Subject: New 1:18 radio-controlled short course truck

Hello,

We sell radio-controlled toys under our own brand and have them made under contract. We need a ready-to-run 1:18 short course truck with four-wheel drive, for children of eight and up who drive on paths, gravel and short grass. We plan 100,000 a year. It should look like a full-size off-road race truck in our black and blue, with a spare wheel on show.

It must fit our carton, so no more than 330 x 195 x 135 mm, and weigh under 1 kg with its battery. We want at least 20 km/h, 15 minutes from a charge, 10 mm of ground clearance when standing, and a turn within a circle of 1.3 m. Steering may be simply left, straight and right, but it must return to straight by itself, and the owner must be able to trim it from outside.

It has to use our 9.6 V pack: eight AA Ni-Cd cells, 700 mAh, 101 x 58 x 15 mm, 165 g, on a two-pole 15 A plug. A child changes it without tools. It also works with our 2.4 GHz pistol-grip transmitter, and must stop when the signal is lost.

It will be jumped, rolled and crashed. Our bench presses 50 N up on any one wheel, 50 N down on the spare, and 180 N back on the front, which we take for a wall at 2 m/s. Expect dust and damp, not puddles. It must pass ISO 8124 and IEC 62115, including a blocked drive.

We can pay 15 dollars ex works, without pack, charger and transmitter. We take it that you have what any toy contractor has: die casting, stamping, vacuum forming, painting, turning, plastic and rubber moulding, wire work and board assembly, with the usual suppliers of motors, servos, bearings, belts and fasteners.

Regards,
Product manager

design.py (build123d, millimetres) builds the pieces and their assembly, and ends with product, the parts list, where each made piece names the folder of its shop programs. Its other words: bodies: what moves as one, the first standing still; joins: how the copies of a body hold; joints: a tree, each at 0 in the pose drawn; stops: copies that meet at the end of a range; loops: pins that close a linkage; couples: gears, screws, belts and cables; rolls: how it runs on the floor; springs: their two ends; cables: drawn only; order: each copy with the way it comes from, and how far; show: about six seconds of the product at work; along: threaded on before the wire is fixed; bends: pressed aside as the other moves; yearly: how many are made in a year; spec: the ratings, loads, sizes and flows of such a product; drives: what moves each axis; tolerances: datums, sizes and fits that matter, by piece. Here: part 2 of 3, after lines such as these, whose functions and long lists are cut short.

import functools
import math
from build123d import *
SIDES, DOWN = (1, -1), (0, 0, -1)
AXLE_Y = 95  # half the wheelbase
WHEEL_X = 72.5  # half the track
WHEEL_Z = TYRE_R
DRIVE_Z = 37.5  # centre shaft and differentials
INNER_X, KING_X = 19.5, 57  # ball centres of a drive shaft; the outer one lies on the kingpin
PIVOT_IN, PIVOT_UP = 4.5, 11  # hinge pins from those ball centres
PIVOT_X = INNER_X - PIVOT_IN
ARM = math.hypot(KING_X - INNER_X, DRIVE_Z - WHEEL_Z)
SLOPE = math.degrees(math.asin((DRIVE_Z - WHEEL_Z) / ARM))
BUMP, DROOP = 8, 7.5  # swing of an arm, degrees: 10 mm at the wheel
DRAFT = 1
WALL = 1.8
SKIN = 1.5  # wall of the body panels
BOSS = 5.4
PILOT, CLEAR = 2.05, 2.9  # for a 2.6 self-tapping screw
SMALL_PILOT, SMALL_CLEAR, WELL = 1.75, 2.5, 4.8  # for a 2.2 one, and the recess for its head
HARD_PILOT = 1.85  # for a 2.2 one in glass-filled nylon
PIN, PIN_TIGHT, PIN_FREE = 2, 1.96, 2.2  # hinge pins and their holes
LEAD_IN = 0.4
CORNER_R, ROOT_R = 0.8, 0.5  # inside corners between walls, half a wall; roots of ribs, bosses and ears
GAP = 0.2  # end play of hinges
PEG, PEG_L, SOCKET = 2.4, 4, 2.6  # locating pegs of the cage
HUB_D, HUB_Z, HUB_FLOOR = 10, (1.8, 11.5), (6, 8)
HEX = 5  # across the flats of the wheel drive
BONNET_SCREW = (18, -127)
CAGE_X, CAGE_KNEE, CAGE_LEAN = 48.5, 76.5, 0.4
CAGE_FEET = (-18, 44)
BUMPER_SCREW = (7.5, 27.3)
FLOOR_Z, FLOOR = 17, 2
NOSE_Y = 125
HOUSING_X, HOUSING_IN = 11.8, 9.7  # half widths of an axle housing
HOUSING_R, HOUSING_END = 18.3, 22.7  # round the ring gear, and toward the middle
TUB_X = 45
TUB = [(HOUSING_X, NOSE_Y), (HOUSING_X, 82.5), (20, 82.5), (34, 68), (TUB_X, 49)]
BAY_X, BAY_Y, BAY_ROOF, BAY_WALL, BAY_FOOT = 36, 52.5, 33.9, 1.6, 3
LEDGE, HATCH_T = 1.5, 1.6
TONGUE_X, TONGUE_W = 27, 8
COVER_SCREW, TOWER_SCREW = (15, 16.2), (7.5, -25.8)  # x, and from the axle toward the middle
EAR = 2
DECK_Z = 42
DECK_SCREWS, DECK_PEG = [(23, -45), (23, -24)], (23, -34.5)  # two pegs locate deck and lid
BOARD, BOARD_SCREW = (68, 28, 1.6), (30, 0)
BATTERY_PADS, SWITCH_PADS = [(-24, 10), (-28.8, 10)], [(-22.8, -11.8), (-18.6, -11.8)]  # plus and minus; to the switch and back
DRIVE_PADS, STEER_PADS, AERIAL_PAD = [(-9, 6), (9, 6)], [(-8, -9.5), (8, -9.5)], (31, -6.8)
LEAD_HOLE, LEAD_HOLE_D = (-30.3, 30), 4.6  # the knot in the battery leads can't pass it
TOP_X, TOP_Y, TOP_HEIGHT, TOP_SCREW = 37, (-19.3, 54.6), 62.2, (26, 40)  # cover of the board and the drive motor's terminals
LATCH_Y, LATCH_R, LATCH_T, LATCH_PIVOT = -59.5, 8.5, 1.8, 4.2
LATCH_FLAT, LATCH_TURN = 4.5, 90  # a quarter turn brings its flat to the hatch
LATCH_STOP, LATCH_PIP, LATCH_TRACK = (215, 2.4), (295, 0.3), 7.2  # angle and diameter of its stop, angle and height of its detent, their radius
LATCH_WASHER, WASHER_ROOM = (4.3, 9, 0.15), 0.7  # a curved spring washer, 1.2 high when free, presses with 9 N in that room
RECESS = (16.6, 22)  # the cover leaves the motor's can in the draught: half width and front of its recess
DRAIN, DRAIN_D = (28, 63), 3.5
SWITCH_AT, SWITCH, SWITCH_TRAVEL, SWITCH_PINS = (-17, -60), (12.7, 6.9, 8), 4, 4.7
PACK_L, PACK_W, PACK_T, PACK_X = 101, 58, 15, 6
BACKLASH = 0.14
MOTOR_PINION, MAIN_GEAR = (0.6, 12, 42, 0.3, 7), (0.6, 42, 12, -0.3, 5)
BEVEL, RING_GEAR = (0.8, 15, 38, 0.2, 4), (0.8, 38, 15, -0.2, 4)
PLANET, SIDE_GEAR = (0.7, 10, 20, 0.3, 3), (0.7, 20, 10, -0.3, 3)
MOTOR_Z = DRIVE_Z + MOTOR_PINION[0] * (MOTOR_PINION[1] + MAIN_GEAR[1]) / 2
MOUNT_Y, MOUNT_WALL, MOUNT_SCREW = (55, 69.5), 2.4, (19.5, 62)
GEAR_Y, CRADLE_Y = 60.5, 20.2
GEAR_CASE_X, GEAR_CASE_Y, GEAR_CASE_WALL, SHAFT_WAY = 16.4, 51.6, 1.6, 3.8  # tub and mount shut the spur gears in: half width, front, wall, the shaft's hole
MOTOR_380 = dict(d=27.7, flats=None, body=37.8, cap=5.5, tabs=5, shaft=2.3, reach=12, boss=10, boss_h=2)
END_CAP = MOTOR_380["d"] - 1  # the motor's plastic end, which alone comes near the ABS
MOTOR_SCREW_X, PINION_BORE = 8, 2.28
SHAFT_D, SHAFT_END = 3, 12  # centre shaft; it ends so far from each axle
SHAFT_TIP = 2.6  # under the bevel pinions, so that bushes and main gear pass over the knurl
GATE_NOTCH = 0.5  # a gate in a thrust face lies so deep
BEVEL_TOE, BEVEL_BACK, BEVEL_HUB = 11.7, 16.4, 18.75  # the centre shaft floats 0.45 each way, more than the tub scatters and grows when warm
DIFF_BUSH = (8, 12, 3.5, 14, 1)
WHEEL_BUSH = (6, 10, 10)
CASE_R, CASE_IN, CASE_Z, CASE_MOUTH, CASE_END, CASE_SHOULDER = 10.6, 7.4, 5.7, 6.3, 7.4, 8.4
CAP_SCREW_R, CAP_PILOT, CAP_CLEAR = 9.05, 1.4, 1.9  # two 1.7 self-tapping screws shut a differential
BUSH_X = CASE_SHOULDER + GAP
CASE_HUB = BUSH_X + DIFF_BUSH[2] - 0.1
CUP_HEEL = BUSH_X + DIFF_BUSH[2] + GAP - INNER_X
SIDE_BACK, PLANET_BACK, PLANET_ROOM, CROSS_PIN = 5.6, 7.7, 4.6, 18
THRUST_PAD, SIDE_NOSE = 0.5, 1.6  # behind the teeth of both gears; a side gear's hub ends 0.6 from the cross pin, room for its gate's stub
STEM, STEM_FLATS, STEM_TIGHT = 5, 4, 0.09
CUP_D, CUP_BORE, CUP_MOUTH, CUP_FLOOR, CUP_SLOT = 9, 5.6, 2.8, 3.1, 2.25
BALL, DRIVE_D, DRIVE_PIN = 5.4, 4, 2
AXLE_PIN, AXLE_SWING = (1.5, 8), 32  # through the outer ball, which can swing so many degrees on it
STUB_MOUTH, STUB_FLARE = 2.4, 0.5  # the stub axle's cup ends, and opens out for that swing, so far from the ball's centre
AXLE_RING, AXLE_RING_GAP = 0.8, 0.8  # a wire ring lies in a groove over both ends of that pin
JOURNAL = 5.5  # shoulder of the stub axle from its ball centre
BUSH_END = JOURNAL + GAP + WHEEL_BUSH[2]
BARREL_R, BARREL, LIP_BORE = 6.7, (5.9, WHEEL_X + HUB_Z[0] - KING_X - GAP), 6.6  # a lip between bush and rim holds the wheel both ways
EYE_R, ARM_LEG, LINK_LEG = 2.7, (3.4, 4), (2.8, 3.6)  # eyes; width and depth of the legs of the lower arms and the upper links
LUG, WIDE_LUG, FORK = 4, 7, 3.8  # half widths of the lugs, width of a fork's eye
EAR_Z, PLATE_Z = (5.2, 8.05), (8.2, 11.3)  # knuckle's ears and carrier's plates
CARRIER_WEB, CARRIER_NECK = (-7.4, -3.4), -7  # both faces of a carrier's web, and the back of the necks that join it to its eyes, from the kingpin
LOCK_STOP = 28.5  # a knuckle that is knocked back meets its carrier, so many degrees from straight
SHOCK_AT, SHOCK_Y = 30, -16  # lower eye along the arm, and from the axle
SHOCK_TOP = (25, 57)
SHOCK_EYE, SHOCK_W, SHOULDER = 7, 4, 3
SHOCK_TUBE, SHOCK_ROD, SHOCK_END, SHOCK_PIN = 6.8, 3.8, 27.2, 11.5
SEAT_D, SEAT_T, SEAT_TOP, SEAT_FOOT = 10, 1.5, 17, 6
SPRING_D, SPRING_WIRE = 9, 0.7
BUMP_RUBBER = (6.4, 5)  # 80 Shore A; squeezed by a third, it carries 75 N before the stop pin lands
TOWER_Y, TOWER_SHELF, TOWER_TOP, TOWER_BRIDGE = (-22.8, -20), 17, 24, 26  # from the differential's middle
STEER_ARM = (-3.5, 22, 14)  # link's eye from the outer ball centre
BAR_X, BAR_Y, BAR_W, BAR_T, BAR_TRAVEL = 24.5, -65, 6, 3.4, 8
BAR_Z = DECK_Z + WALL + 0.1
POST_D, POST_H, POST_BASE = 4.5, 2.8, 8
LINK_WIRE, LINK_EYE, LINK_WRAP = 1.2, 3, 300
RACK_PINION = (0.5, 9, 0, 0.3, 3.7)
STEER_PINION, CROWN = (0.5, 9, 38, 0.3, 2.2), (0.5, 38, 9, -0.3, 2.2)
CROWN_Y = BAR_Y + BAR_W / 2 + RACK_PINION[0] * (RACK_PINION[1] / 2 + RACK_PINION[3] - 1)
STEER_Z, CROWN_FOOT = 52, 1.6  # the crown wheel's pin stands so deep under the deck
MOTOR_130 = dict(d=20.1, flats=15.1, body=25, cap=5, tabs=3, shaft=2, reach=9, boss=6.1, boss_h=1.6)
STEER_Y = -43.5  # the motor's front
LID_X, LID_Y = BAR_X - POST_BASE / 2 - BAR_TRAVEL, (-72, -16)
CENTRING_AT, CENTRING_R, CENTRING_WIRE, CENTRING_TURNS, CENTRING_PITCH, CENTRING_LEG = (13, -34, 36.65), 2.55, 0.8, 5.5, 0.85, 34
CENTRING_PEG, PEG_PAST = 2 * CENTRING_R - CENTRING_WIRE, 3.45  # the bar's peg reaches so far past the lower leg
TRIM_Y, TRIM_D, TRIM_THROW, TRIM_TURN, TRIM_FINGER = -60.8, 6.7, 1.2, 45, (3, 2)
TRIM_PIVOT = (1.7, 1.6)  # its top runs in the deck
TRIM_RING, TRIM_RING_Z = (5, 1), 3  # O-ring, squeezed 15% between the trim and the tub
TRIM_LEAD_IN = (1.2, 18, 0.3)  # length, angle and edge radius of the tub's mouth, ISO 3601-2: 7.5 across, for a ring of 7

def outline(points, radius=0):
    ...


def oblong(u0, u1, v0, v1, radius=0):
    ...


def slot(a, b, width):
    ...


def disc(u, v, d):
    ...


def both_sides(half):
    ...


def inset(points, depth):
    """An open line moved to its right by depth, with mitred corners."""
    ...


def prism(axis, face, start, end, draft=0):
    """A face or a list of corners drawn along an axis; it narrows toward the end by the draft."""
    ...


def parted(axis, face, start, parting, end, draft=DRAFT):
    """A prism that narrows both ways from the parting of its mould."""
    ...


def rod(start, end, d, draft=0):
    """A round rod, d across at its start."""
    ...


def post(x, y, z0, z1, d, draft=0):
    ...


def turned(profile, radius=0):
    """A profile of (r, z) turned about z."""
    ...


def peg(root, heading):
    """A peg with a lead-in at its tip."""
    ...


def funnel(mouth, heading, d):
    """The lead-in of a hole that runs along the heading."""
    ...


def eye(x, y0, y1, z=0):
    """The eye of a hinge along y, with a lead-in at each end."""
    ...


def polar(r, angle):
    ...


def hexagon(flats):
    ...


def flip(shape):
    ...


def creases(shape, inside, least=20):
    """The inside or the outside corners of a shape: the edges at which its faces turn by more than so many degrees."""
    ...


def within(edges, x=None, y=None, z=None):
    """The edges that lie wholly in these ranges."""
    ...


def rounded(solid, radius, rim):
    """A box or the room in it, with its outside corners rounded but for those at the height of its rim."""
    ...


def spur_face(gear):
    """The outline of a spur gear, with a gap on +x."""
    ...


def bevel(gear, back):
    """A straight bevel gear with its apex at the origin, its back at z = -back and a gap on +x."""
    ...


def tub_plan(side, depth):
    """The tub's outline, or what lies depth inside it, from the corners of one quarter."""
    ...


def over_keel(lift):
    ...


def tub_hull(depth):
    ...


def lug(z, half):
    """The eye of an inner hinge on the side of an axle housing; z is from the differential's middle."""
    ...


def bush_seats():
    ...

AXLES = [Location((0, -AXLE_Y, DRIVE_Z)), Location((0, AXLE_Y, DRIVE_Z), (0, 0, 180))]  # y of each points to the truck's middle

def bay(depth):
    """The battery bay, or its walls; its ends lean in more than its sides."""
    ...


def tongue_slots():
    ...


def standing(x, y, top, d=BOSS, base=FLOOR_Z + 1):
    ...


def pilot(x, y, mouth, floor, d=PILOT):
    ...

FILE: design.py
def tub_rooms():
    """The rooms of the two differentials, the well of the spur gears and the room round the bay, each with its corners rounded.
    What stands between them are the walls that carry the bushes, and the bosses of covers, towers and motor mount."""
    wall, x, case = HOUSING_X - HOUSING_IN, GEAR_CASE_X, GEAR_CASE_WALL
    pocket = prism("z", oblong(-HOUSING_IN, HOUSING_IN, AXLE_Y - NOSE_Y + wall, HOUSING_END - 2), 0, -20, DRAFT)
    pocket = (pocket - [post(s * TOWER_SCREW[0], TOWER_SCREW[1], 0, -20, BOSS, -0.5) for s in SIDES]).solids().sort_by(SortBy.VOLUME)[-1]
    housing = [prism("z", oblong(0.4 - HOUSING_X, HOUSING_X - 0.4, 10, HOUSING_END), 0, -20, -DRAFT),
               prism("z", slot((-COVER_SCREW[0], COVER_SCREW[1]), COVER_SCREW, BOSS - 0.8), 0, -20, -0.5)]
    gear_case = [prism("z", oblong(-x, x, GEAR_CASE_Y, MOUNT_Y[1]), DRIVE_Z, FLOOR_Z, -0.5),
                 prism("z", slot((-MOUNT_SCREW[0], MOUNT_SCREW[1]), MOUNT_SCREW, BOSS - 0.6), DRIVE_Z, FLOOR_Z, -0.5)]
    gear_well = (prism("z", oblong(case - x, x - case, GEAR_CASE_Y, MOUNT_Y[1] - case), DRIVE_Z, FLOOR_Z, 0.5)
                 & prism("z", oblong(-TUB_X, TUB_X, GEAR_CASE_Y + case, NOSE_Y), DRIVE_Z, FLOOR_Z, 3))  # its front leans with the bay's end
    middle = tub_plan(TUB[2:], wall) - [*(axle * block for axle in AXLES for block in housing), *gear_case]
    return [rounded(room & over_keel(FLOOR), CORNER_R, DRIVE_Z) for room in (*(axle * pocket for axle in AXLES), gear_well, middle)]


def bay_walls():
    """The outside of the battery bay. Its foot flares into the floor, over the recess of the hatch; its roof stays square, for the top cover's rim."""
    inside, walls = FLOOR_Z + FLOOR, bay(BAY_WALL)
    block = walls.fillet(CORNER_R + BAY_WALL, [e for e in walls.edges() if abs((e % 0).Z) > 0.9])
    block += prism("z", oblong(-TUB_X, TUB_X, -BAY_Y - 6, BAY_Y + 6), FLOOR_Z, inside)
    return block.fillet(BAY_FOOT, creases(block, True)) & tub_hull(1)


def trim_bearing():
    """The bore for the steering trim, from the tub's underside; a lead-in with rounded edges closes the O-ring as it goes in."""
    r, top, (long, angle, edge) = TRIM_D / 2, FLOOR + 3, TRIM_LEAD_IN
    mouth = r + long * math.tan(math.radians(angle))
    with BuildSketch() as half:
        add(outline([(0, 0), (r, 0), (r, top - long), (mouth, top), (r + 1, top), (r + 1, top + 1), (0, top + 1)]))
        fillet([v for v in half.vertices() if 0 < v.Y <= top and v.X < r + 0.9], edge)
    return Solid.revolve(Plane.XZ * half.face(), 360, Axis.Z)


def latch_pip(grow=0):
    """The detent on the tub's underside, from the latch's pivot; its flanks rise at 30 degrees."""
    angle, high = LATCH_PIP
    return post(*polar(LATCH_TRACK, angle), 0, -high - grow, 2 + 4 * grow, 60)


def make_chassis_tub():
    inside, roof, wall = FLOOR_Z + FLOOR, BAY_ROOF + BAY_WALL, HOUSING_X - HOUSING_IN
    in_roof, pack_side = BAY_ROOF + 0.5, PACK_X - PACK_W / 2 - 0.3
    on_roof = [(s * x, y) for x, y in (*DECK_SCREWS, BOARD_SCREW, TOP_SCREW) for s in SIDES]
    trim_at, (sx, sy) = (CENTRING_AT[0], TRIM_Y), SWITCH_AT
    round_switch = lambda room: oblong(sx - SWITCH[0] / 2 - room, sx + SWITCH[0] / 2 + room, sy - SWITCH[1] / 2 - room, sy + SWITCH[1] / 2 + room)
    round_bay = lambda room: oblong(-BAY_X - room, BAY_X + room, -BAY_Y - room, BAY_Y + room)
    pad = prism("y", [(HOUSING_IN + 1, 0), (HOUSING_X + 0.1, 0), (HOUSING_X + 0.3, -PIVOT_UP), (HOUSING_IN + 1, -PIVOT_UP)], -WIDE_LUG - 1, WIDE_LUG + 1)
    with BuildPart() as tub:
        add(tub_hull(0))
        fillet(creases(tub.part, True), CORNER_R)
        add(tub_rooms(), mode=Mode.SUBTRACT)
        add(rod((0, GEAR_CASE_Y - 1, DRIVE_Z), (0, MOUNT_Y[1] + 1, DRIVE_Z), SHAFT_WAY), mode=Mode.SUBTRACT)
        # lugs of the lower arms, seats of the bushes
        for axle in AXLES:
            add([axle * hand for feature in (pad, *lug(-PIVOT_UP, WIDE_LUG)) for hand in (feature, flip(feature))])
        fillet(creases(tub.part, True).filter_by(Axis.Y), ROOT_R)
        for axle in AXLES:
            add([axle * seat for seat in bush_seats()], mode=Mode.SUBTRACT)
            for s in SIDES:
                add([axle * rod((s * PIVOT_X, -WIDE_LUG - 1, -PIVOT_UP), (s * PIVOT_X, WIDE_LUG + 1, -PIVOT_UP), PIN_FREE),
                     axle * pilot(s * COVER_SCREW[0], COVER_SCREW[1], 0, -15), axle * pilot(s * TOWER_SCREW[0], TOWER_SCREW[1], 0, -7.5)], mode=Mode.SUBTRACT)
        # battery bay, and what stands on its roof: bosses, the post of the centring spring, the cradle of the motor
        add(bay_walls())
        add([standing(x, y, DECK_Z, base=in_roof) for x, y in on_roof])
        for x, y in ((s * DECK_PEG[0], DECK_PEG[1]) for s in SIDES):
            add([standing(x, y, DECK_Z, PEG + 1.2, in_roof), peg((x, y, DECK_Z), (0, 0, 1))])
        add([standing(*CENTRING_AT[:2], DECK_Z - 0.1, CENTRING_PEG - 0.3, in_roof),
             standing(*CENTRING_AT[:2], CENTRING_AT[2] - CENTRING_WIRE / 2, 6.5, in_roof)])
        end_cap = rod((0, 0, MOTOR_Z), (0, MOUNT_Y[0], MOTOR_Z), END_CAP + 0.4)
        add([prism("z", oblong(s * 3, s * (END_CAP / 2 + 0.2), CRADLE_Y, CRADLE_Y + 1.4), in_roof, 48, 0.5) - end_cap for s in SIDES])
        # a wall under the deck shuts the top cover's front, but for the centre shaft and the switch's leads
        add([prism("z", oblong(x0, x1, TOP_Y[0] + 0.1, TOP_Y[0] + 1.5), in_roof, DECK_Z - 0.2, 0.5)
             for x0, x1 in ((-27.2, sx - 3), (sx + 3, -SHAFT_WAY / 2), (SHAFT_WAY / 2, 27.2))])
        fillet(within(creases(tub.part, True), y=(-BAY_Y, GEAR_CASE_Y - 1), z=(roof, roof)), ROOT_R)
        # ears for the cage
        add([prism("z", slot((s * (TUB_X - 5), y), (s * CAGE_X, y), 7), DRIVE_Z, DRIVE_Z - EAR) - tub_hull(wall / 2) for s in SIDES for y in CAGE_FEET])
        fillet([e for e in creases(tub.part, True) if abs(e.center().X) > TUB_X - 1], ROOT_R)
        # pivot, stop and detent of the latch; bearing and stops of the trim; pocket of the switch
        r, tip = LATCH_PIVOT / 2, -LATCH_T - WASHER_ROOM
        add([Location((0, LATCH_Y, FLOOR_Z)) * turned([(0, tip), (r - 0.1, tip), (r, tip + 0.2), (r, 1), (0, 1)]), standing(0, LATCH_Y, inside + 6, BOSS - 0.4)])
        add([Location((0, LATCH_Y, FLOOR_Z)) * feature for feature in (post(*polar(LATCH_TRACK, LATCH_STOP[0]), 0, -LATCH_T, LATCH_STOP[1], DRAFT), latch_pip())])
        add(standing(*trim_at, inside + 3, TRIM_D + 2.6))
        add([Location(trim_at, (0, 0, s * TRIM_TURN - 90)) * prism("z", oblong(5.2, 8, s * TRIM_FINGER[0] / 2, s * (TRIM_FINGER[0] / 2 + 3)),
                                                                        inside - 1, inside + 3 + TRIM_FINGER[1]) for s in SIDES])
        add(prism("z", round_switch(1.5), inside - 1, inside + 6, DRAFT))
        # the bay's room, the recess of the hatch and the slots for its tongues; ribs keep the pack to one side
        add([rounded(bay(0), CORNER_R, FLOOR_Z), prism("z", round_bay(LEDGE), FLOOR_Z, FLOOR_Z + HATCH_T), *tongue_slots(),
             post(*LEAD_HOLE, BAY_ROOF - 1, roof + 1, LEAD_HOLE_D)], mode=Mode.SUBTRACT)
        for x in (TONGUE_X, -TONGUE_X):
            add(prism("z", oblong(x - TONGUE_W / 2 - 0.5, x + TONGUE_W / 2 + 0.5, BAY_Y - 1, BAY_Y + LEDGE), FLOOR_Z, inside), mode=Mode.SUBTRACT)
        add([prism("z", oblong(pack_side - 1.5, pack_side, y - 9, y + 9), in_roof, BAY_ROOF - 8, 0.5) for y in (-28, 12)])
        fillet(within(creases(tub.part, True), z=(BAY_ROOF, BAY_ROOF)), ROOT_R)
        # holes
        add([pilot(x, y, DECK_Z, roof - 0.5, SMALL_PILOT if y == BOARD_SCREW[1] else PILOT) for x, y in on_roof], mode=Mode.SUBTRACT)
        for s in SIDES:
            x, z = s * BUMPER_SCREW[0], BUMPER_SCREW[1]
            add([pilot(s * MOUNT_SCREW[0], MOUNT_SCREW[1], DRIVE_Z, inside + 2), post(s * DRAIN[0], DRAIN[1], FLOOR_Z, inside, DRAIN_D),
                 rod((x, -NOSE_Y, z), (x, 7.5 - NOSE_Y, z), PILOT),
                 *(post(s * CAGE_X, y, DRIVE_Z - EAR, DRIVE_Z, CLEAR) for y in CAGE_FEET)], mode=Mode.SUBTRACT)
        add([post(0, LATCH_Y, FLOOR_Z - 3, inside + 4.5, SMALL_PILOT), Location((*trim_at, FLOOR_Z)) * trim_bearing()], mode=Mode.SUBTRACT)
        add([prism("z", round_switch(0.15), inside, inside + 7, -0.5),
             prism("z", oblong(sx - SWITCH_TRAVEL - 0.5, sx + SWITCH_TRAVEL + 0.5, sy - 2, sy + 2), FLOOR_Z, inside)], mode=Mode.SUBTRACT)
    return tub.part


def make_battery_hatch():
    x, y = BAY_X + LEDGE - 0.25, BAY_Y + LEDGE - 0.25
    step = FLOOR + 0.1
    with BuildPart() as hatch:
        add(prism("z", oblong(-x, x, -y, y - 0.4, 1), 0, HATCH_T))
        for at in (TONGUE_X, -TONGUE_X):
            add(prism("x", [(y - 2.4, 1), (y - 0.4, 1), (y - 0.4, step), (y + 2.8, step), (y + 2.8, step + 1), (y + 2, step + 1.4), (y - 2.2, step + 1.4)],
                      at - TONGUE_W / 2, at + TONGUE_W / 2))
        with BuildSketch():  # flutes, and a notch for a fingernail
            with GridLocations(12, 0, 5, 1):
                SlotOverall(76, 3, rotation=90)
            with Locations((-18, -y)):
                SlotOverall(14, 6)
        extrude(amount=0.5, mode=Mode.SUBTRACT)
    return hatch.part


def make_hatch_latch():
    stop, d = LATCH_STOP
    first, last = stop - LATCH_TURN, stop
    flank = lambda r, angle, s: tuple(u + v for u, v in zip(polar(r, angle), polar(d / 2 + 0.02, angle + 90 * s)))
    inner, outer = LATCH_TRACK - d / 2 - 0.3, 2 * LATCH_R
    with BuildPart() as latch:
        with BuildSketch():
            Circle(LATCH_R)
            with Locations((LATCH_R + LATCH_FLAT, 0)):
                Rectangle(2 * LATCH_R, 2 * LATCH_R, mode=Mode.SUBTRACT)
            Circle(LATCH_PIVOT / 2 + 0.1, mode=Mode.SUBTRACT)
        extrude(amount=-LATCH_T)
        notch = outline([(0, 0), flank(1, first, -1), flank(outer, first, -1), flank(outer, last, 1), flank(1, last, 1)]) - disc(0, 0, 2 * inner)
        add([prism("z", notch.face(), 0, -LATCH_T), latch_pip(0.05)], mode=Mode.SUBTRACT)  # the stop's way, in which the detent drops too when open
        add([prism("z", oblong(-0.9, 0.9, s * 4.9, s * 8.2), -LATCH_T, -LATCH_T - 2.5, 3) for s in SIDES])
    return latch.part


def hood(depth):
    r, end = HOUSING_R - depth, HOUSING_END - 2 * (depth > 0)
    half = HOUSING_IN if depth else HOUSING_X
    with BuildSketch() as side:
        with BuildLine():
            arc = CenterArc((0, 0), r, 180, -115)
            Polyline(arc @ 1, (end - 0.2, 10.5 - depth), (end, 0), (-r, 0))
        make_face()
    return rounded(prism("x", side.face(), -half, half) & prism("y", both_sides([(half, 0), (half - 0.35, 20)]), -25, 25), CORNER_R + WALL - depth, 0)


def make_axle_cover():
    with BuildPart() as cover:
        add(hood(0))
        add(prism("z", oblong(0.1 - HOUSING_X, HOUSING_X - 0.1, AXLE_Y - NOSE_Y, -15), 0, EAR))
        add(prism("z", slot((-COVER_SCREW[0], COVER_SCREW[1]), COVER_SCREW, 6.4), 0, EAR))
        fillet(within(creases(cover.part, True), z=(EAR, EAR)), ROOT_R)
        add([m for b in lug(PIVOT_UP, LUG) for m in (b, flip(b))])
        fillet(creases(cover.part, True).filter_by(Axis.Y), ROOT_R)
        add([hood(WALL), *bush_seats()], mode=Mode.SUBTRACT)
        add([cut for s in SIDES for cut in (rod((s * PIVOT_X, -5, PIVOT_UP), (s * PIVOT_X, 5, PIVOT_UP), PIN_FREE),
                                            post(s * COVER_SCREW[0], COVER_SCREW[1], 0, EAR, CLEAR),
                                              post(s * TOWER_SCREW[0], TOWER_SCREW[1], 0, EAR, CLEAR))], mode=Mode.SUBTRACT)
    return cover.part


TOWER_UNDERSIDE = [(HOUSING_X - 0.5, EAR), (14, TOWER_SHELF)]


def make_shock_tower():
    x, z = SHOCK_TOP[0], SHOCK_TOP[1] - DRIVE_Z
    post_x, post_y = BONNET_SCREW[0], BONNET_SCREW[1] + AXLE_Y
    (front, back), half = TOWER_Y, TOWER_UNDERSIDE[0][0]
    gusset = prism("x", [(AXLE_Y - NOSE_Y + 0.4, 2 * EAR), (front + 0.5, 2 * EAR), (front + 0.5, 16)], -half, half)
    with BuildPart() as tower:
        face = both_sides([*TOWER_UNDERSIDE, (x, TOWER_SHELF), (x, z + 2), (17, TOWER_BRIDGE)])
        add(prism("y", face, *TOWER_Y) & prism("x", [(front, EAR), (back, EAR), (back - 0.23, TOWER_BRIDGE + 1), (front + 0.23, TOWER_BRIDGE + 1)], -30, 30))
        add(prism("z", oblong(-half, half, AXLE_Y - NOSE_Y, front + 1), EAR, 2 * EAR))
        for u, w in ((0, 0.9), (half - 0.65, 0.55), (0.65 - half, 0.55)):
            add(gusset & prism("y", [(u - w, 3), (u + w, 3), (u + w - 0.13, 17), (u - w + 0.13, 17)], -30, -20))
        for s in SIDES:
            add(prism("z", [(s * 14.5, front + 1), (s * 23, front + 1), (s * (post_x + 2.5), post_y), (s * (post_x - 2.5), post_y)], TOWER_SHELF,
                      TOWER_SHELF + EAR))
            add(post(s * post_x, post_y, TOWER_SHELF, TOWER_TOP, BOSS, DRAFT))
            add(prism("y", slot((s * x, z - 5), (s * x, z), BOSS), SHOCK_Y - SHOCK_W / 2 - 0.1, front - 2.5)
                & prism("z", oblong(-40, 40, -40, 0), TOWER_SHELF, 30))
            add([post(s * post_x, post_y, TOWER_SHELF, TOWER_TOP, HARD_PILOT), rod((s * x, -30, z), (s * x, SHOCK_Y, z), HARD_PILOT),
                 post(s * TOWER_SCREW[0], TOWER_SCREW[1], EAR, 2 * EAR, CLEAR)], mode=Mode.SUBTRACT)
    return tower.part


def make_motor_mount():
    rise = MOTOR_Z - DRIVE_Z
    front, back = MOUNT_Y
    face = both_sides([(GEAR_CASE_X, 0), (15.8, rise + 1), (8, rise + 9)])
    across = inset([(-GEAR_CASE_X, -1), (-15.8, rise + 1), (-8, rise + 9), (8, rise + 9), (15.8, rise + 1), (GEAR_CASE_X, -1)], WALL)
    along = [(front + MOUNT_WALL - 0.18, -1), (back - WALL, -1), (back - WALL - 0.45, rise + 10), (front + MOUNT_WALL + 0.1, rise + 10)]
    with BuildPart() as mount:
        add(prism("y", face, front, back) & prism("x", [(front, 0), (back, 0), (back - 0.45, rise + 10), (front, rise + 10)], -20, 20))
        fillet([e for e in mount.edges() if e.center().Y > front + 1 and e.center().Z > 1], CORNER_R + WALL)  # the motor's seat keeps its whole face
        add(prism("z", slot((-MOUNT_SCREW[0], MOUNT_SCREW[1]), MOUNT_SCREW, 7), 0, EAR))
        add(prism("z", oblong(1 - GEAR_CASE_X, GEAR_CASE_X - 1, GEAR_CASE_Y + 0.5, front + 1), 0, GEAR_CASE_WALL))  # it laps the front wall of the gear case
        fillet(creases(mount.part, True), ROOT_R)
        add(rounded(prism("y", across, front, back) & prism("x", along, -20, 20), CORNER_R, -1), mode=Mode.SUBTRACT)
        add([rod((0, front, rise), (0, front + 3, rise), MOTOR_380["boss"] + 0.1), rod((0, GEAR_CASE_Y, 0), (0, back, 0), SHAFT_WAY)], mode=Mode.SUBTRACT)
        for s in SIDES:
            x = s * MOTOR_SCREW_X
            add([rod((x, front, rise), (x, front + 3, rise), 2.8), rod((x, back - 3, rise), (x, back, rise), 5.6),
                 post(s * MOUNT_SCREW[0], MOUNT_SCREW[1], 0, EAR, CLEAR)], mode=Mode.SUBTRACT)
    return mount.part


@functools.cache
def top_hull(depth):
    """The top cover, or the room under it: a box whose ends lean in, with a tunnel over the drive motor's end and a recess round its can."""
    base, top, (front, back) = BAY_ROOF + BAY_WALL, TOP_HEIGHT - depth, (TOP_Y[0] + depth, TOP_Y[1] - depth)
    lean = lambda z: (z - base) * math.tan(math.radians(3))
    ends = lambda start, z: prism("x", [(start, base), (back, base), (back - lean(z), z), (start + lean(z), z)], -TOP_X, TOP_X)
    section = both_sides([(TOP_X - depth, base), (TOP_X - depth - 0.6, top - 5 + 0.4 * depth), (TOP_X - 5.6 - 0.4 * depth, top)])
    outer, inner = CORNER_R + SKIN - depth, CORNER_R + depth
    tunnel = Solid.make_cylinder(END_CAP / 2 + 0.6 + SKIN - depth, 30, Plane((0, 0, MOTOR_Z), x_dir=DOWN, z_dir=(0, 1, 0))) & ends(10 + depth, 75)
    box = (prism("y", section, *TOP_Y) & ends(front, top)) + tunnel.fillet(outer, tunnel.edges().sort_by(Axis.Y)[:1])
    box -= prism("z", oblong(-RECESS[0] - depth, RECESS[0] + depth, RECESS[1] - depth, TOP_Y[1] + 10, inner), base, 75, -3)
    return rounded(box.fillet(inner, creases(box, True)), outer, base)


def top_hollow():
    """The room under the top cover, with the ways for the deck, the steering motor and the drive motor in its ends."""
    base, bore, y = BAY_ROOF + BAY_WALL, END_CAP + 1.2, RECESS[1]
    front = both_sides([(28, base), (27.5, DECK_Z + WALL + 0.3), (11.8, DECK_Z + WALL + 0.3), (11, STEER_TOP + 0.5)])
    return [top_hull(SKIN), prism("y", front, TOP_Y[0] - 1, TOP_Y[0] + 4), rod((0, y - 5, MOTOR_Z), (0, y + 1, MOTOR_Z), bore - 0.2),
            prism("y", both_sides([(bore / 2 + 0.9, base), (bore / 2 - 0.05, MOTOR_Z)]), y - 5, y + 1)]


def top_wells():
    return [post(s * TOP_SCREW[0], TOP_SCREW[1], DECK_Z + WALL, TOP_HEIGHT + 1, 5.6, -DRAFT) for s in SIDES]


def make_top_cover():
    with BuildPart() as cover:
        add(top_hull(0))
        add(top_hollow(), mode=Mode.SUBTRACT)
        add([post(s * TOP_SCREW[0], TOP_SCREW[1], DECK_Z, TOP_HEIGHT - 0.5, 8, -DRAFT) for s in SIDES])
        fillet(within(creases(cover.part, True), y=(RECESS[1] + 5, TOP_Y[1])), ROOT_R)
        add([*top_wells(), *(post(s * TOP_SCREW[0], TOP_SCREW[1], DECK_Z, DECK_Z + WALL, CLEAR) for s in SIDES),
             post(*AERIAL_PAD, TOP_HEIGHT - 4, TOP_HEIGHT + 1, 3)], mode=Mode.SUBTRACT)
    return cover.part


# Drive line

def make_motor_pinion():
    with BuildPart() as pinion:
        extrude(spur_face(MOTOR_PINION), MOTOR_PINION[4], dir=(0, 0, 1))
        Cylinder(PINION_BORE / 2, 20, mode=Mode.SUBTRACT)
    return pinion.part


def make_main_gear():
    width = MAIN_GEAR[4]
    with BuildPart() as gear:
        extrude(spur_face(MAIN_GEAR), width, dir=(0, 0, 1))
        add([turned([(3.1, z), (10, z), (9.8, z + s * 1.5), (3.3, z + s * 1.5)]) for z, s in ((0, 1), (width, -1))], mode=Mode.SUBTRACT)
        Cylinder(SHAFT_D / 2 - 0.02, 20, mode=Mode.SUBTRACT)
    return gear.part


SHAFT_STEP = [(0, SHAFT_END), (SHAFT_TIP / 2 - 0.3, SHAFT_END), (SHAFT_TIP / 2, SHAFT_END + 0.5), (SHAFT_TIP / 2, BEVEL_HUB), (SHAFT_D / 2, BEVEL_HUB + 0.4)]
CENTRE_SHAFT = [(r, s * (AXLE_Y - z)) for s in (-1, 1) for r, z in SHAFT_STEP[::-s]]


def make_centre_shaft():
    with BuildPart() as shaft:  # knurled under its three gears
        add(turned(CENTRE_SHAFT))
    return shaft.part


def gate_notch(face):
    """A notch across a gear's thrust face: it holds grease, and the gate's stub lies in it."""
    return prism("z", oblong(0, 5, -0.7, 0.7), face, face + GATE_NOTCH)


def make_bevel_pinion():
    with BuildPart() as pinion:
        add(bevel(BEVEL, BEVEL_BACK))
        add(post(0, 0, -BEVEL_TOE, 0, 20), mode=Mode.SUBTRACT)
        add(post(0, 0, -BEVEL_BACK, -BEVEL_HUB, 6.6, 2))
        Cylinder(SHAFT_TIP / 2 - 0.03, 50, mode=Mode.SUBTRACT)
        add(gate_notch(-BEVEL_HUB), mode=Mode.SUBTRACT)
    return pinion.part


def diff_hub(s):
    r, end = DIFF_BUSH[0] / 2 - 0.08, CASE_HUB
    shoulder = CASE_SHOULDER if s > 0 else BUSH_X - 0.05  # the ring runs against its bush, so the end play lies at the cap
    return turned([(0, s * CASE_Z), (5.5, s * CASE_Z), (5.5, s * shoulder), (r, s * shoulder), (r, s * (end - 0.4)), (r - 0.3, s * end), (0, s * end)])


def make_differential_case():
    ends = CROSS_PIN / 2 + 0.15
    with BuildPart() as case:
        add(bevel(RING_GEAR, CASE_SHOULDER - 0.3))
        add([post(0, 0, -CASE_END, CASE_MOUTH, 2 * CASE_R + 0.2, 0.6), diff_hub(-1)])
        add([post(0, 0, -CASE_Z, CASE_MOUTH, 2 * CASE_IN, -0.6), post(0, 0, -15, 0, STEM + 0.2),
             prism("z", oblong(-PLANET_ROOM, PLANET_ROOM, -PLANET_BACK - 0.05, PLANET_BACK + 0.05), -PLANET_ROOM, CASE_MOUTH, -0.6)], mode=Mode.SUBTRACT)
        add([rod((0, -ends, 0), (0, ends, 0), PIN + 0.1), prism("z", oblong(-1.05, 1.05, -ends, ends), 0, CASE_MOUTH, -0.6)], mode=Mode.SUBTRACT)
        add([*(pilot(s * CAP_SCREW_R, 0, CASE_MOUTH, CASE_MOUTH - 6, CAP_PILOT) for s in SIDES), gate_notch(-CASE_HUB)], mode=Mode.SUBTRACT)
    return case.part


def make_differential_cap():
    spigot = CASE_IN + (CASE_Z + CASE_MOUTH) * math.tan(math.radians(0.6)) - 0.04
    with BuildPart() as cap:
        add([turned([(0, CASE_Z), (spigot - 0.3, CASE_Z), (spigot, CASE_Z + 0.3), (spigot, CASE_MOUTH), (CASE_R, CASE_MOUTH), (CASE_R, CASE_END), (0, CASE_END)]),
             diff_hub(1)])
        add([prism("z", oblong(-1.05, 1.05, s * (PLANET_BACK + 0.25), s * (CROSS_PIN / 2 + 0.15)), CASE_MOUTH, PIN / 2 + 0.1, 0.6) for s in SIDES])  # tongues that keep the cross pin down
        add([post(0, 0, 0, 15, STEM + 0.2), *(post(s * CAP_SCREW_R, 0, CASE_MOUTH, CASE_END, CAP_CLEAR) for s in SIDES)], mode=Mode.SUBTRACT)
    return cap.part


def flatted(d, flats, z0, z1):
    return post(0, 0, z0, z1, d) & prism("z", oblong(-flats / 2, flats / 2, -d, d), z0, z1)


def make_side_gear():
    with BuildPart() as gear:
        add(bevel(SIDE_GEAR, SIDE_BACK - THRUST_PAD))
        add([post(0, 0, -SIDE_BACK, -SIDE_BACK + 1, 9), post(0, 0, -4, -SIDE_NOSE, STEM + 2)])
        add(flatted(STEM - STEM_TIGHT, STEM_FLATS - STEM_TIGHT, -6, 0), mode=Mode.SUBTRACT)
    return gear.part


def make_planet_gear():
    with BuildPart() as gear:
        add(bevel(PLANET, PLANET_BACK - THRUST_PAD))
        add(post(0, 0, -PLANET_BACK, -PLANET_BACK + 1, 5))
        Cylinder(PIN_FREE / 2, 20, mode=Mode.SUBTRACT)
    return gear.part


def cup_profile(s, mouth=CUP_MOUTH, flare=CUP_MOUTH - 1, angle=39):
    """The bore of a cup that opens toward s, as (r, z); from flare to its mouth it widens at the angle."""
    r = CUP_BORE / 2
    return [(0, -s * CUP_FLOOR), (r - 1.2, -s * CUP_FLOOR), (r, -s * (CUP_FLOOR - 1.4)), (r, s * flare),
            (r + (mouth - flare) * math.tan(math.radians(angle)), s * mouth), (0, s * mouth)]


def cup_hollow():
    """All that is cut from an output cup: its bore, the slot for the drive shaft's pins and a core against sink."""
    return [turned(cup_profile(1)), prism("x", oblong(-CUP_SLOT / 2, CUP_SLOT / 2, -CUP_FLOOR - 0.3, CUP_MOUTH), -CUP_D, CUP_D),
            post(0, 0, 0, SIDE_BACK - INNER_X, 2.1, 1)]


def make_output_cup():
    with BuildPart() as cup:
        add(turned([(0, SIDE_BACK - INNER_X), (STEM / 2, SIDE_BACK - INNER_X), (STEM / 2, CUP_HEEL), (STEM / 2 + 0.9, CUP_HEEL), (STEM / 2 + 0.9, CUP_HEEL + 1.2),
                    (CUP_D / 2, -CUP_FLOOR - 1.6), (CUP_D / 2, CUP_MOUTH), (0, CUP_MOUTH)]))
        add(flatted(STEM, STEM_FLATS, 1.7 - INNER_X, SIDE_BACK - INNER_X))
        chamfer(cup.faces().sort_by(Axis.Z)[0].edges(), LEAD_IN)
        add(cup_hollow(), mode=Mode.SUBTRACT)
    return cup.part


def make_drive_shaft():
    waist, flare = AXLE_PIN[0] / 2 + 0.2, math.tan(math.radians(AXLE_SWING)) * BALL
    with BuildPart() as shaft:
        add(rod((0, 0, 0), (ARM, 0, 0), DRIVE_D))
        add([Solid.make_sphere(BALL / 2).rotate(Axis.Z, 45).moved(Location((x, 0, 0))) for x in (0, ARM)])
        add(rod((0, 0.2 - CUP_D / 2, 0), (0, CUP_D / 2 - 0.2, 0), DRIVE_PIN))
        add([post(0, 0, s * 0.8, s * BALL, 1.8, -4) for s in SIDES], mode=Mode.SUBTRACT)  # cored, against sink
        add(prism("y", both_sides([(waist + flare, -BALL), (waist, 0), (waist + flare, BALL)]), 0.1 - waist,
                  waist - 0.1).moved(Location((ARM, 0, 0))), mode=Mode.SUBTRACT)
    return shaft.part


STUB_HEX = (WHEEL_X + HUB_Z[0] - KING_X, WHEEL_X + HUB_FLOOR[0] - KING_X)  # where the stub axle's hexagon begins and ends
STUB_D, STUB_THREAD = WHEEL_BUSH[0] - 0.06, 7
STUB_CUP = cup_profile(-1, STUB_MOUTH, STUB_FLARE, AXLE_SWING)
RING_GROOVE = (CUP_D - AXLE_RING, AXLE_RING + 0.1)  # diameter and width

def make_stub_axle():
    r = STUB_D / 2
    with BuildPart() as stub:
        add(turned([(0, -STUB_MOUTH), (CUP_D / 2, -STUB_MOUTH), (CUP_D / 2, JOURNAL), (r, JOURNAL), (r, STUB_HEX[0]), (0, STUB_HEX[0])]))
        add(prism("z", hexagon(HEX), *STUB_HEX))
        add(post(0, 0, -RING_GROOVE[1] / 2, RING_GROOVE[1] / 2, CUP_D + 1) - post(0, 0, -1, 1, RING_GROOVE[0]), mode=Mode.SUBTRACT)
        add([turned(STUB_CUP), rod((0, -CUP_D, 0), (0, CUP_D, 0), AXLE_PIN[0]), post(0, 0, STUB_HEX[1] - STUB_THREAD, STUB_HEX[1], 2.5),
             post(0, 0, STUB_HEX[1] - STUB_THREAD - 1.5, STUB_HEX[1], 2.05)], mode=Mode.SUBTRACT)
    return stub.part


# Suspension; x runs outward, y along the hinges

def wishbone(inner, leg):
    """Two legs with the eye of a fork at each end."""
    a, b = inner + GAP, LUG + GAP
    near, far = (FORK - leg[0]) / 2, (FORK + leg[0]) / 2
    legs = [prism("z", [(0, s * (a + near)), (ARM, s * (b + near)), (ARM, s * (b + far)), (0, s * (a + far))], -leg[1] / 2, leg[1] / 2) for s in SIDES]
    eyes = [eye(x, s * y, s * (y + FORK)) for s in SIDES for x, y in ((0, a), (ARM, b))]
    return [*legs, *eyes]


def hinge_mouths(inner):
    """Where the two pins of a wishbone go in."""
    return [(0, -inner - GAP - FORK, 0), (ARM, -LUG - GAP - FORK, 0)]


def hinge_holes(inner):
    return [cut for x, y, z in hinge_mouths(inner) for cut in (rod((x, y, z), (x, -y, z), PIN_TIGHT), funnel((x, y, z), (0, 1, 0), PIN_TIGHT))]


def make_lower_arm():
    with BuildPart() as arm:
        add(wishbone(WIDE_LUG, ARM_LEG))
        add(prism("z", [(6, -8.5), (SHOCK_AT, -6.5), (SHOCK_AT, 6.5), (6, 8.5)], -0.8, 0.8))
        add([prism("z", oblong(x - 0.9, x + 0.9, -y, y), -ARM_LEG[1] / 2, ARM_LEG[1] / 2) for x, y in ((6, 8.5), (18, 7.5), (SHOCK_AT, 6.5))])
        add(rod((SHOCK_AT, -6, 0), (SHOCK_AT, SHOCK_Y + SHOCK_W / 2 + 0.1, 0), BOSS - 0.4))
        add([*hinge_holes(WIDE_LUG), rod((SHOCK_AT, SHOCK_Y, 0), (SHOCK_AT, -7, 0), HARD_PILOT)], mode=Mode.SUBTRACT)
    return arm.part


def make_upper_link():
    with BuildPart() as link:
        add(wishbone(LUG, LINK_LEG))
        add([prism("z", oblong(x - 1.2, x + 1.2, -6, 6), -1.2, 1.2) for x in (8, ARM - 8)])
        add(hinge_holes(LUG), mode=Mode.SUBTRACT)
    return link.part


def pivot_eyes():
    return [parted("y", disc(-PIVOT_IN, s * PIVOT_UP, 2 * EYE_R), -LUG, 0, LUG) for s in SIDES]


def pivot_holes():
    return [rod((-PIVOT_IN, -5, s * PIVOT_UP), (-PIVOT_IN, 5, s * PIVOT_UP), PIN_FREE) for s in SIDES]


KNUCKLE_EDGE = [(-0.8, 12.6), (4.2, 6.6)]  # the inner edge of a knuckle's arm


def make_hub_carrier():
    stop = [Vector(p).rotate(Axis.Z, LOCK_STOP) for p in KNUCKLE_EDGE]
    far, near = stop[0] + (stop[0] - stop[1]), stop[1]
    with BuildPart() as carrier:
        add(parted("y", oblong(*CARRIER_WEB, -7.6, 7.6), -12, 0, 12)
            & prism("z", [(far.X, far.Y), (near.X, near.Y), (near.X, -near.Y), (far.X, -far.Y)], -8, 8))  # its ends are the lock stop, on either side of the truck
        add([*pivot_eyes(), parted("y", oblong(CARRIER_NECK, CARRIER_WEB[1], -PIVOT_UP, PIVOT_UP), -LUG, 0, LUG)])
        for s in SIDES:
            add(prism("z", slot((-PIVOT_IN + 1, 0), (0, 0), 5.6), s * PLATE_Z[0], s * PLATE_Z[1]))
        add([*pivot_holes(), rod((-10, 0, 0), (CARRIER_WEB[1] + 0.1, 0, 0), 12), post(0, 0, -12, 12, PIN_TIGHT)], mode=Mode.SUBTRACT)
        add([funnel((0, 0, s * PLATE_Z[1]), (0, 0, -s), PIN_TIGHT) for s in SIDES], mode=Mode.SUBTRACT)
    return carrier.part


def wheel_barrel(axis):
    start, end = BARREL
    return rod((0, 0, 0), (20, 0, 0), 2 * BARREL_R) & parted(axis, oblong(start, end, -8, 8), -8, 0, 8, 0.6)


def wheel_bore(start=0):
    """The seat of a wheel's bush, which goes in from the inside, and the way through the lip."""
    r, lip = WHEEL_BUSH[1] / 2 - 0.03, LIP_BORE / 2
    return along_x([(0, start), (r + 0.2, start), (r + 0.2, BARREL[0]), (r, BARREL[0] + 0.6), (r, BUSH_END), (lip, BUSH_END), (lip, BARREL[1]), (0, BARREL[1])])


@functools.cache
def make_left_knuckle():
    x, y, z = STEER_ARM
    seat = z - POST_H / 2
    arm = [(3, 2), (8.3, 2), (7.4, 8), (1.8, 14.6), (x + 2.2, y + 1), (x - 1.6, y - 1.4), *KNUCKLE_EDGE]
    with BuildPart() as knuckle:
        add(wheel_barrel("z"))
        add([prism("z", slot((0, 0), (BARREL[0] + 1.5, 0), 5.8), s * EAR_Z[0], s * EAR_Z[1]) for s in SIDES])
        add(prism("z", arm, 0, EAR_Z[1] - 0.2, DRAFT / 2))  # it reaches down to the axle's height, to bear a knock on the wheel
        add([post(x, y, 0, seat, POST_BASE - 1, DRAFT), post(x, y, seat, seat + POST_H, POST_D, DRAFT)])
        add([wheel_bore(), post(0, 0, -9, 9, PIN_FREE), post(x, y, seat - 3.5, 20, HARD_PILOT),
             post(x, y, 0, seat - 3.5, 3.8, 1)], mode=Mode.SUBTRACT)
    return knuckle.part


def make_right_knuckle():
    with BuildPart() as knuckle:
        add(flip(make_left_knuckle()))
    return knuckle.part


def make_rear_hub():
    with BuildPart() as hub:
        add([wheel_barrel("y"), *pivot_eyes()])
        for s in SIDES:
            add(prism("y", [(x, s * z) for x, z in ((-PIVOT_IN, PIVOT_UP - 1.8), (3, 6.6), (BARREL[0] + 0.5, 5.9), (13, 5.9), (13, 7), (5, 9.6),
                                                    (-PIVOT_IN, PIVOT_UP + 1.8))], -2, 2))
        add([*pivot_holes(), wheel_bore()], mode=Mode.SUBTRACT)
    return hub.part


def shock_foot(swing=0):
    """Where a shock's lower eye lies (x, z) when its arm has swung up so far."""
    angle = math.radians(swing - SLOPE)
    return PIVOT_X + SHOCK_AT * math.cos(angle), DRIVE_Z - PIVOT_UP + SHOCK_AT * math.sin(angle)


SHOCK = math.dist(SHOCK_TOP, shock_foot())
SHOCK_RANGE = [math.dist(SHOCK_TOP, shock_foot(swing)) - SHOCK for swing in (BUMP, -DROOP)]
SPRING_FITTED = SHOCK - SEAT_FOOT - SEAT_TOP
STOP_PIN = (2, 7)


def shock_eye(x):
    return rod((x, -SHOCK_W / 2, 0), (x, SHOCK_W / 2, 0), SHOCK_EYE)


def along_x(profile):
    return turned(profile).rotate(Axis.Y, 90)


def shock_bore():
    return rod((5.5, 0, 0), (SHOCK_END, 0, 0), SHOCK_ROD + 0.15, -0.5)


def make_shock_body():
    r = SHOCK_TUBE / 2
    with BuildPart() as body:
        add([shock_eye(0), along_x([(0, 2.2), (1.9, 2.2), (1.9, 4), (r, 5.8), (r, SEAT_TOP - SEAT_T), (SEAT_D / 2, SEAT_TOP - SEAT_T + 0.15),
                                    (SEAT_D / 2, SEAT_TOP - 0.05), (r, SEAT_TOP), (r, SHOCK_END), (0, SHOCK_END)])])
        add([shock_bore(), rod((0, -3, 0), (0, 3, 0), SHOULDER + 0.2)], mode=Mode.SUBTRACT)
        add(prism("y", slot((SHOCK_PIN + SHOCK_RANGE[0] + 0.1, 0), (SHOCK_PIN + SHOCK_RANGE[1] - 0.1, 0), STOP_PIN[0] + 0.2), -5, 5), mode=Mode.SUBTRACT)
    return body.part


def make_shock_plunger():
    r, seat = SHOCK_ROD / 2, SHOCK - SEAT_FOOT
    with BuildPart() as plunger:
        add([shock_eye(SHOCK), along_x([(0, SHOCK_PIN - 2.2), (r - 0.4, SHOCK_PIN - 2.2), (r, SHOCK_PIN - 1.7), (r, seat), (SEAT_D / 2, seat + 0.05),
                                        (SEAT_D / 2, seat + SEAT_T - 0.15), (r, seat + SEAT_T),
                                        (r, SHOCK - 2.2), (0, SHOCK - 2.2)])])
        add([rod((SHOCK, -3, 0), (SHOCK, 3, 0), SHOULDER + 0.2), rod((SHOCK_PIN, -3, 0), (SHOCK_PIN, 3, 0), STOP_PIN[0] - 0.04)], mode=Mode.SUBTRACT)
    return plunger.part


def make_bump_rubber():
    d, length = BUMP_RUBBER
    with BuildPart() as rubber:
        with BuildSketch():
            Circle(d / 2)
            Circle(SHOCK_ROD / 2 - 0.05, mode=Mode.SUBTRACT)
        extrude(amount=length)
    return rubber.part


def make_shock_spring():
    with BuildPart() as spring:
        with BuildSketch():
            Circle(SPRING_D / 2)
            Circle(SPRING_D / 2 - SPRING_WIRE, mode=Mode.SUBTRACT)
        extrude(amount=SPRING_FITTED)
    return spring.part


# Steering

STEER_BACK = STEER_Y + MOTOR_130["body"]
STEER_TOP = STEER_Z + MOTOR_130["flats"] / 2
CROWN_TOP = STEER_Z + 0.5
LID_TOP, LID_WALL = STEER_TOP + 0.6, 1.5


def peg_holes(z):
    """A hole and a slot for the tub's two pegs, through a wall that lies on z."""
    x, y = DECK_PEG
    return [post(x, y, z, z + WALL, PEG + 0.1), prism("z", slot((-x - 0.3, y), (0.3 - x, y), PEG + 0.1), z, z + WALL)]


def make_upper_deck():
    top = DECK_Z + WALL
    wide = DECK_SCREWS[0][0] + 3.5
    notch = [rod((0, STEER_Y - 3, STEER_Z), (0, STEER_BACK + 3, STEER_Z), MOTOR_130["boss"] + 0.1)]
    with BuildPart() as deck:
        add(prism("z", outline(both_sides([(wide, LID_Y[0]), (wide, LID_Y[1] + 0.6)]), 2), DECK_Z, top))
        add([prism("z", oblong(-4.8, 4.8, y0, y1), top, STEER_Z, 0.5) - notch
             for y0, y1 in ((STEER_Y - 1.4, STEER_Y - 0.05), (STEER_BACK + 0.05, STEER_BACK + 1.3))])
        add([prism("z", oblong(-6, 6, y - 0.7, y + 0.7), top, STEER_Z - MOTOR_130["flats"] / 2) for y in (STEER_Y + 4, STEER_BACK - 8)])
        add(post(0, CROWN_Y, DECK_Z, DECK_Z - 2.4, BOSS - 0.4, 2))
        add(prism("z", oblong(SWITCH_AT[0] - 3, SWITCH_AT[0] + 3, SWITCH_AT[1] - 3.1, SWITCH_AT[1] - 1.5), DECK_Z, FLOOR_Z + FLOOR + SWITCH[2], 0.6))  # keeps the switch in its pocket
        add([post(0, CROWN_Y, DECK_Z - CROWN_FOOT, top, PIN_TIGHT), funnel((0, CROWN_Y, top), DOWN, PIN_TIGHT), *peg_holes(DECK_Z),
             post(CENTRING_AT[0], TRIM_Y, DECK_Z, top, TRIM_PIVOT[0] + 0.1)], mode=Mode.SUBTRACT)
        add([*(post(s * x, y, DECK_Z, top, CLEAR) for x, y in DECK_SCREWS for s in SIDES),
             prism("z", slot((CENTRING_AT[0] - BAR_TRAVEL - 0.3, BAR_Y), (CENTRING_AT[0] + BAR_TRAVEL + 0.3, BAR_Y), CENTRING_PEG + 0.5), DECK_Z,
                   top)], mode=Mode.SUBTRACT)
    return deck.part


def lid_end():
    """What lies ahead of the lid's open end, which leans 4 degrees."""
    base, y = DECK_Z + WALL, STEER_BACK - 0.6
    return prism("x", [(-AXLE_Y, base), (y, base), (y - 20 * math.tan(math.radians(4)), base + 20), (-AXLE_Y, base + 20)], -20, 20)


def lid_hull(depth):
    """The lid, or the room under it."""
    base, x = DECK_Z + WALL, LID_X - depth
    box = prism("z", oblong(-x, x, LID_Y[0] + depth, STEER_BACK + 5), base, LID_TOP + LID_WALL - depth, DRAFT)
    return rounded(box, CORNER_R + LID_WALL - depth, base) & lid_end()


def lid_hollow():
    """The room under the lid, and the guides of the steering bar in its sides, which lean 3 degrees."""
    base, half = DECK_Z + WALL, BAR_W / 2
    return [lid_hull(LID_WALL),
            prism("x", [(BAR_Y - half - 0.35, base), (BAR_Y + half + 0.35, base), (BAR_Y + half + 0.15, BAR_Z + BAR_T + 0.15),
                        (BAR_Y - half - 0.15, BAR_Z + BAR_T + 0.15)], -LID_X - 1, LID_X + 1)]


def make_steering_lid():
    base, top = DECK_Z + WALL, LID_TOP
    with BuildPart() as lid:
        add(lid_hull(0))
        add(prism("z", oblong(-DECK_SCREWS[0][0] - 3.5, DECK_SCREWS[0][0] + 3.5, DECK_SCREWS[0][1] - 3.5, DECK_SCREWS[1][1] + 3.5, 2), base, base + WALL))
        fillet(creases(lid.part, True), CORNER_R)
        add(lid_hollow(), mode=Mode.SUBTRACT)
        add([prism("z", oblong(-6, 6, y - 0.6, y + 0.6), top, STEER_TOP) for y in (STEER_Y + 4, STEER_BACK - 8)])
        add(post(0, CROWN_Y, top, CROWN_TOP + GAP, BOSS - 0.4, DRAFT))
        fillet(within(creases(lid.part, True), z=(top, top)), ROOT_R)
        add([post(0, CROWN_Y, CROWN_TOP, top, PIN + 0.1), funnel((0, CROWN_Y, CROWN_TOP + GAP), (0, 0, 1), PIN + 0.5), *peg_holes(base),
             *(post(s * x, y, base, base + WALL, CLEAR) for x, y in DECK_SCREWS for s in SIDES)], mode=Mode.SUBTRACT)
    return lid.part


def make_steering_pinion():
    back = CROWN[0] * CROWN[1] / 2 + 0.8
    with BuildPart() as pinion:
        add(bevel(STEER_PINION, back))
        add(post(0, 0, -back, -back - 3, 4, 1))
        Cylinder(MOTOR_130["shaft"] / 2 - 0.02, 40, mode=Mode.SUBTRACT)
    return pinion.part


def make_crown_wheel():
    back = STEER_Z - BAR_Z - BAR_T - 0.3
    with BuildPart() as wheel:
        add(bevel(CROWN, back).rotate(Axis.Z, 90))
        add(prism("z", spur_face(RACK_PINION).rotate(Axis.Z, 180 / RACK_PINION[1] - 90), -back, BAR_Z - STEER_Z))
        add(post(0, 0, -back + 1, CROWN_TOP - STEER_Z, 4.6, DRAFT))
        Cylinder(PIN_FREE / 2, 40, mode=Mode.SUBTRACT)
        add(gate_notch(BAR_Z - STEER_Z).rotate(Axis.Z, -90), mode=Mode.SUBTRACT)
    return wheel.part


def make_steering_bar():
    module = RACK_PINION[0]
    slope, edge = math.tan(math.radians(20)), BAR_W / 2
    half = math.pi * module / 4 + BACKLASH / 4
    gap = [(-half - slope * (module + 0.1), edge + 0.1), (-half + slope * 1.25 * module, edge - 2.25 * module),
           (half - slope * 1.25 * module, edge - 2.25 * module), (half + slope * (module + 0.1), edge + 0.1)]
    with BuildPart() as bar:
        add(prism("z", oblong(-BAR_X, BAR_X, -edge, edge), 0, BAR_T))
        for x in (BAR_X, -BAR_X):
            add([post(x, 0, 0, BAR_T, POST_BASE), prism("z", oblong(x, x - math.copysign(POST_BASE / 2, x), -POST_BASE / 2, POST_BASE / 2), 0, BAR_T)])  # its square end is the stop
            add([post(x, 0, BAR_T, BAR_T + POST_H, POST_D, DRAFT)])
            add(post(x, 0, 0, BAR_T + POST_H, SMALL_PILOT), mode=Mode.SUBTRACT)
        r, tip = CENTRING_PEG / 2, CENTRING_AT[2] - PEG_PAST - BAR_Z
        add(Pos(X=CENTRING_AT[0]) * turned([(0, 0), (r + 0.04, 0), (r - 0.05, tip + 1.2), (r - 0.8, tip), (0, tip)]))  # its point parts the spring's legs
        add(post(CENTRING_AT[0], 0, BAR_T, -7, 2, 0.6), mode=Mode.SUBTRACT)
        add([prism("z", [(x + k * math.pi * module, y) for x, y in gap], 0, BAR_T) for k in range(-7, 8)], mode=Mode.SUBTRACT)
    return bar.part


LINK_IN = Vector(BAR_X, BAR_Y, BAR_Z + BAR_T + POST_H / 2)
LINK_OUT = Vector(KING_X + STEER_ARM[0], STEER_ARM[1] - AXLE_Y, WHEEL_Z + STEER_ARM[2])
LINK = (LINK_OUT - LINK_IN).length


def make_steering_link():
    with BuildPart() as link:
        with BuildLine() as path:
            CenterArc((0, 0), LINK_EYE, 90 + LINK_WRAP, -LINK_WRAP)
            Line((0, LINK_EYE), (LINK, LINK_EYE))
            CenterArc((LINK, 0), LINK_EYE, 90, -LINK_WRAP)
        with BuildSketch(Plane(path.line @ 0, z_dir=path.line % 0)):
            Circle(LINK_WIRE / 2)
        sweep(path=path.line)
    return link.part


def make_centring_spring():
    rise = CENTRING_TURNS * CENTRING_PITCH
    with BuildPart() as spring:
        add(turned([(CENTRING_R - CENTRING_WIRE / 2, -CENTRING_WIRE / 2), (CENTRING_R + CENTRING_WIRE / 2, -CENTRING_WIRE / 2),
                    (CENTRING_R + CENTRING_WIRE / 2, rise + CENTRING_WIRE / 2), (CENTRING_R - CENTRING_WIRE / 2, rise + CENTRING_WIRE / 2)], 0.2))
        add([rod((x, 0, z), (x, -CENTRING_LEG, z), CENTRING_WIRE - 0.02) for x, z in ((CENTRING_R, 0), (-CENTRING_R, rise))])
    return spring.part


TRIM_TOP = CENTRING_AT[2] - PEG_PAST - 0.5 - FLOOR_Z


def trim_hollow():
    return post(0, 0, -1, TRIM_TOP - 1.6, 3.2, 0.55)


def make_steering_trim():
    r, seat, root, half = TRIM_D / 2 - 0.1, FLOOR + 3, TRIM_RING[0] / 2, 0.7 * TRIM_RING[1]
    (wide, high), (pivot, long), under_deck = TRIM_FINGER, TRIM_PIVOT, DECK_Z - 0.15 - FLOOR_Z
    with BuildPart() as trim:
        add(turned([(0, -1), (r - 0.3, -1), (r, -0.4), (r, TRIM_RING_Z - half), (root, TRIM_RING_Z - half), (root, TRIM_RING_Z + half), (r, TRIM_RING_Z + half),
                    (r, seat), (r + 1.2, seat), (r + 1.2, seat + high), (r, seat + high), (r + 0.2, TRIM_TOP), (0, TRIM_TOP)]))
        add([prism("z", oblong(-wide / 2, wide / 2, -7, -r), seat, seat + high), post(0, TRIM_THROW, TRIM_TOP, under_deck, CENTRING_PEG)])
        add(Pos(Z=under_deck) * turned([(0, 0), (pivot / 2, 0), (pivot / 2, long - 0.5), (pivot / 2 - 0.35, long), (0, long)]))
        add([trim_hollow(), prism("z", oblong(-5, 5, -0.7, 0.7), -1, 1)], mode=Mode.SUBTRACT)  # slot for a screwdriver
    return trim.part


def make_receiver_board():
    with BuildPart() as board:
        with BuildSketch():
            RectangleRounded(BOARD[0], BOARD[1], 2)
            with Locations(BOARD_SCREW, (-BOARD_SCREW[0], BOARD_SCREW[1])):
                Circle(SMALL_CLEAR / 2, mode=Mode.SUBTRACT)
            for pads, d in (([*BATTERY_PADS, *DRIVE_PADS], 1.6), ([*SWITCH_PADS, *STEER_PADS, AERIAL_PAD], 0.85)):  # holes for the leads
                with Locations(*pads):
                    Circle(d / 2, mode=Mode.SUBTRACT)
        extrude(amount=BOARD[2])
    return board.part


# Bought parts

def motor_can(size):
    d, body, cap = size["d"], size["body"], size["cap"]
    flats = size["flats"] or d + 1
    with BuildPart() as can:
        add([post(0, 0, 0, cap - body, d) & prism("z", oblong(-d, d, -flats / 2, flats / 2), 0, -body), post(0, 0, cap - body, -body, d - 1)
             & prism("z", oblong(-d, d, 0.5 - flats / 2, flats / 2 - 0.5), 0, -body)])
        add([post(0, 0, 0, size["boss_h"], size["boss"]), post(0, 0, -body, -body - size["tabs"] / 2, size["boss"])])
        add([prism("z", oblong(s * d / 3 - 0.2, s * d / 3 + 0.2, -d / 20, d / 20), -body, -body - size["tabs"]) for s in SIDES])
        add(post(0, 0, -size["boss_h"] - 1, size["boss_h"], size["shaft"] + 0.04), mode=Mode.SUBTRACT)
    return can.part


def motor_shaft(size):
    with BuildPart() as shaft:
        add(post(0, 0, -size["boss_h"] - 0.9, size["reach"], size["shaft"]))
        chamfer(shaft.edges().group_by(Axis.Z)[-1], 0.2)
    return shaft.part


def make_drive_motor():
    with BuildPart() as motor:
        add(motor_can(MOTOR_380))
        with Locations((MOTOR_SCREW_X, 0, 0), (-MOTOR_SCREW_X, 0, 0)):
            Cylinder(1.25, 6, mode=Mode.SUBTRACT)
        with Locations((0, MOTOR_380["d"] / 2, -8), (0, -MOTOR_380["d"] / 2, -8)):
            Box(9.7, 4, 8, mode=Mode.SUBTRACT)  # cooling windows
    return motor.part


def make_drive_motor_shaft():
    return motor_shaft(MOTOR_380)


def make_steering_motor():
    return motor_can(MOTOR_130)


def make_steering_motor_shaft():
    return motor_shaft(MOTOR_130)


def make_power_switch():
    length, width, height = SWITCH
    with BuildPart() as body:
        add(prism("z", oblong(-length / 2, length / 2, -width / 2, width / 2), 0, height))
        add(prism("z", oblong(-SWITCH_TRAVEL, SWITCH_TRAVEL, -1.6, 1.6), height - 1, height), mode=Mode.SUBTRACT)
        with Locations(*((x, 0, -1.2) for x in (-SWITCH_PINS, 0, SWITCH_PINS))):
            Box(1.2, 0.4, 4)
    return body.part


def make_power_switch_lever():
    with BuildPart() as lever:
        add(prism("z", oblong(-SWITCH_TRAVEL, 0, -1.5, 1.5), SWITCH[2] - 0.95, SWITCH[2] + 4))
    return lever.part


def make_battery_pack():
    with BuildPart() as pack:
        with BuildSketch(Plane.XZ):
            with GridLocations((PACK_W - PACK_T) / 3, 0, 4, 1):
                Circle(PACK_T / 2)
            Rectangle(PACK_W - PACK_T, PACK_T - 2)  # the sleeve
        extrude(amount=PACK_L / 2, both=True)
    return pack.part
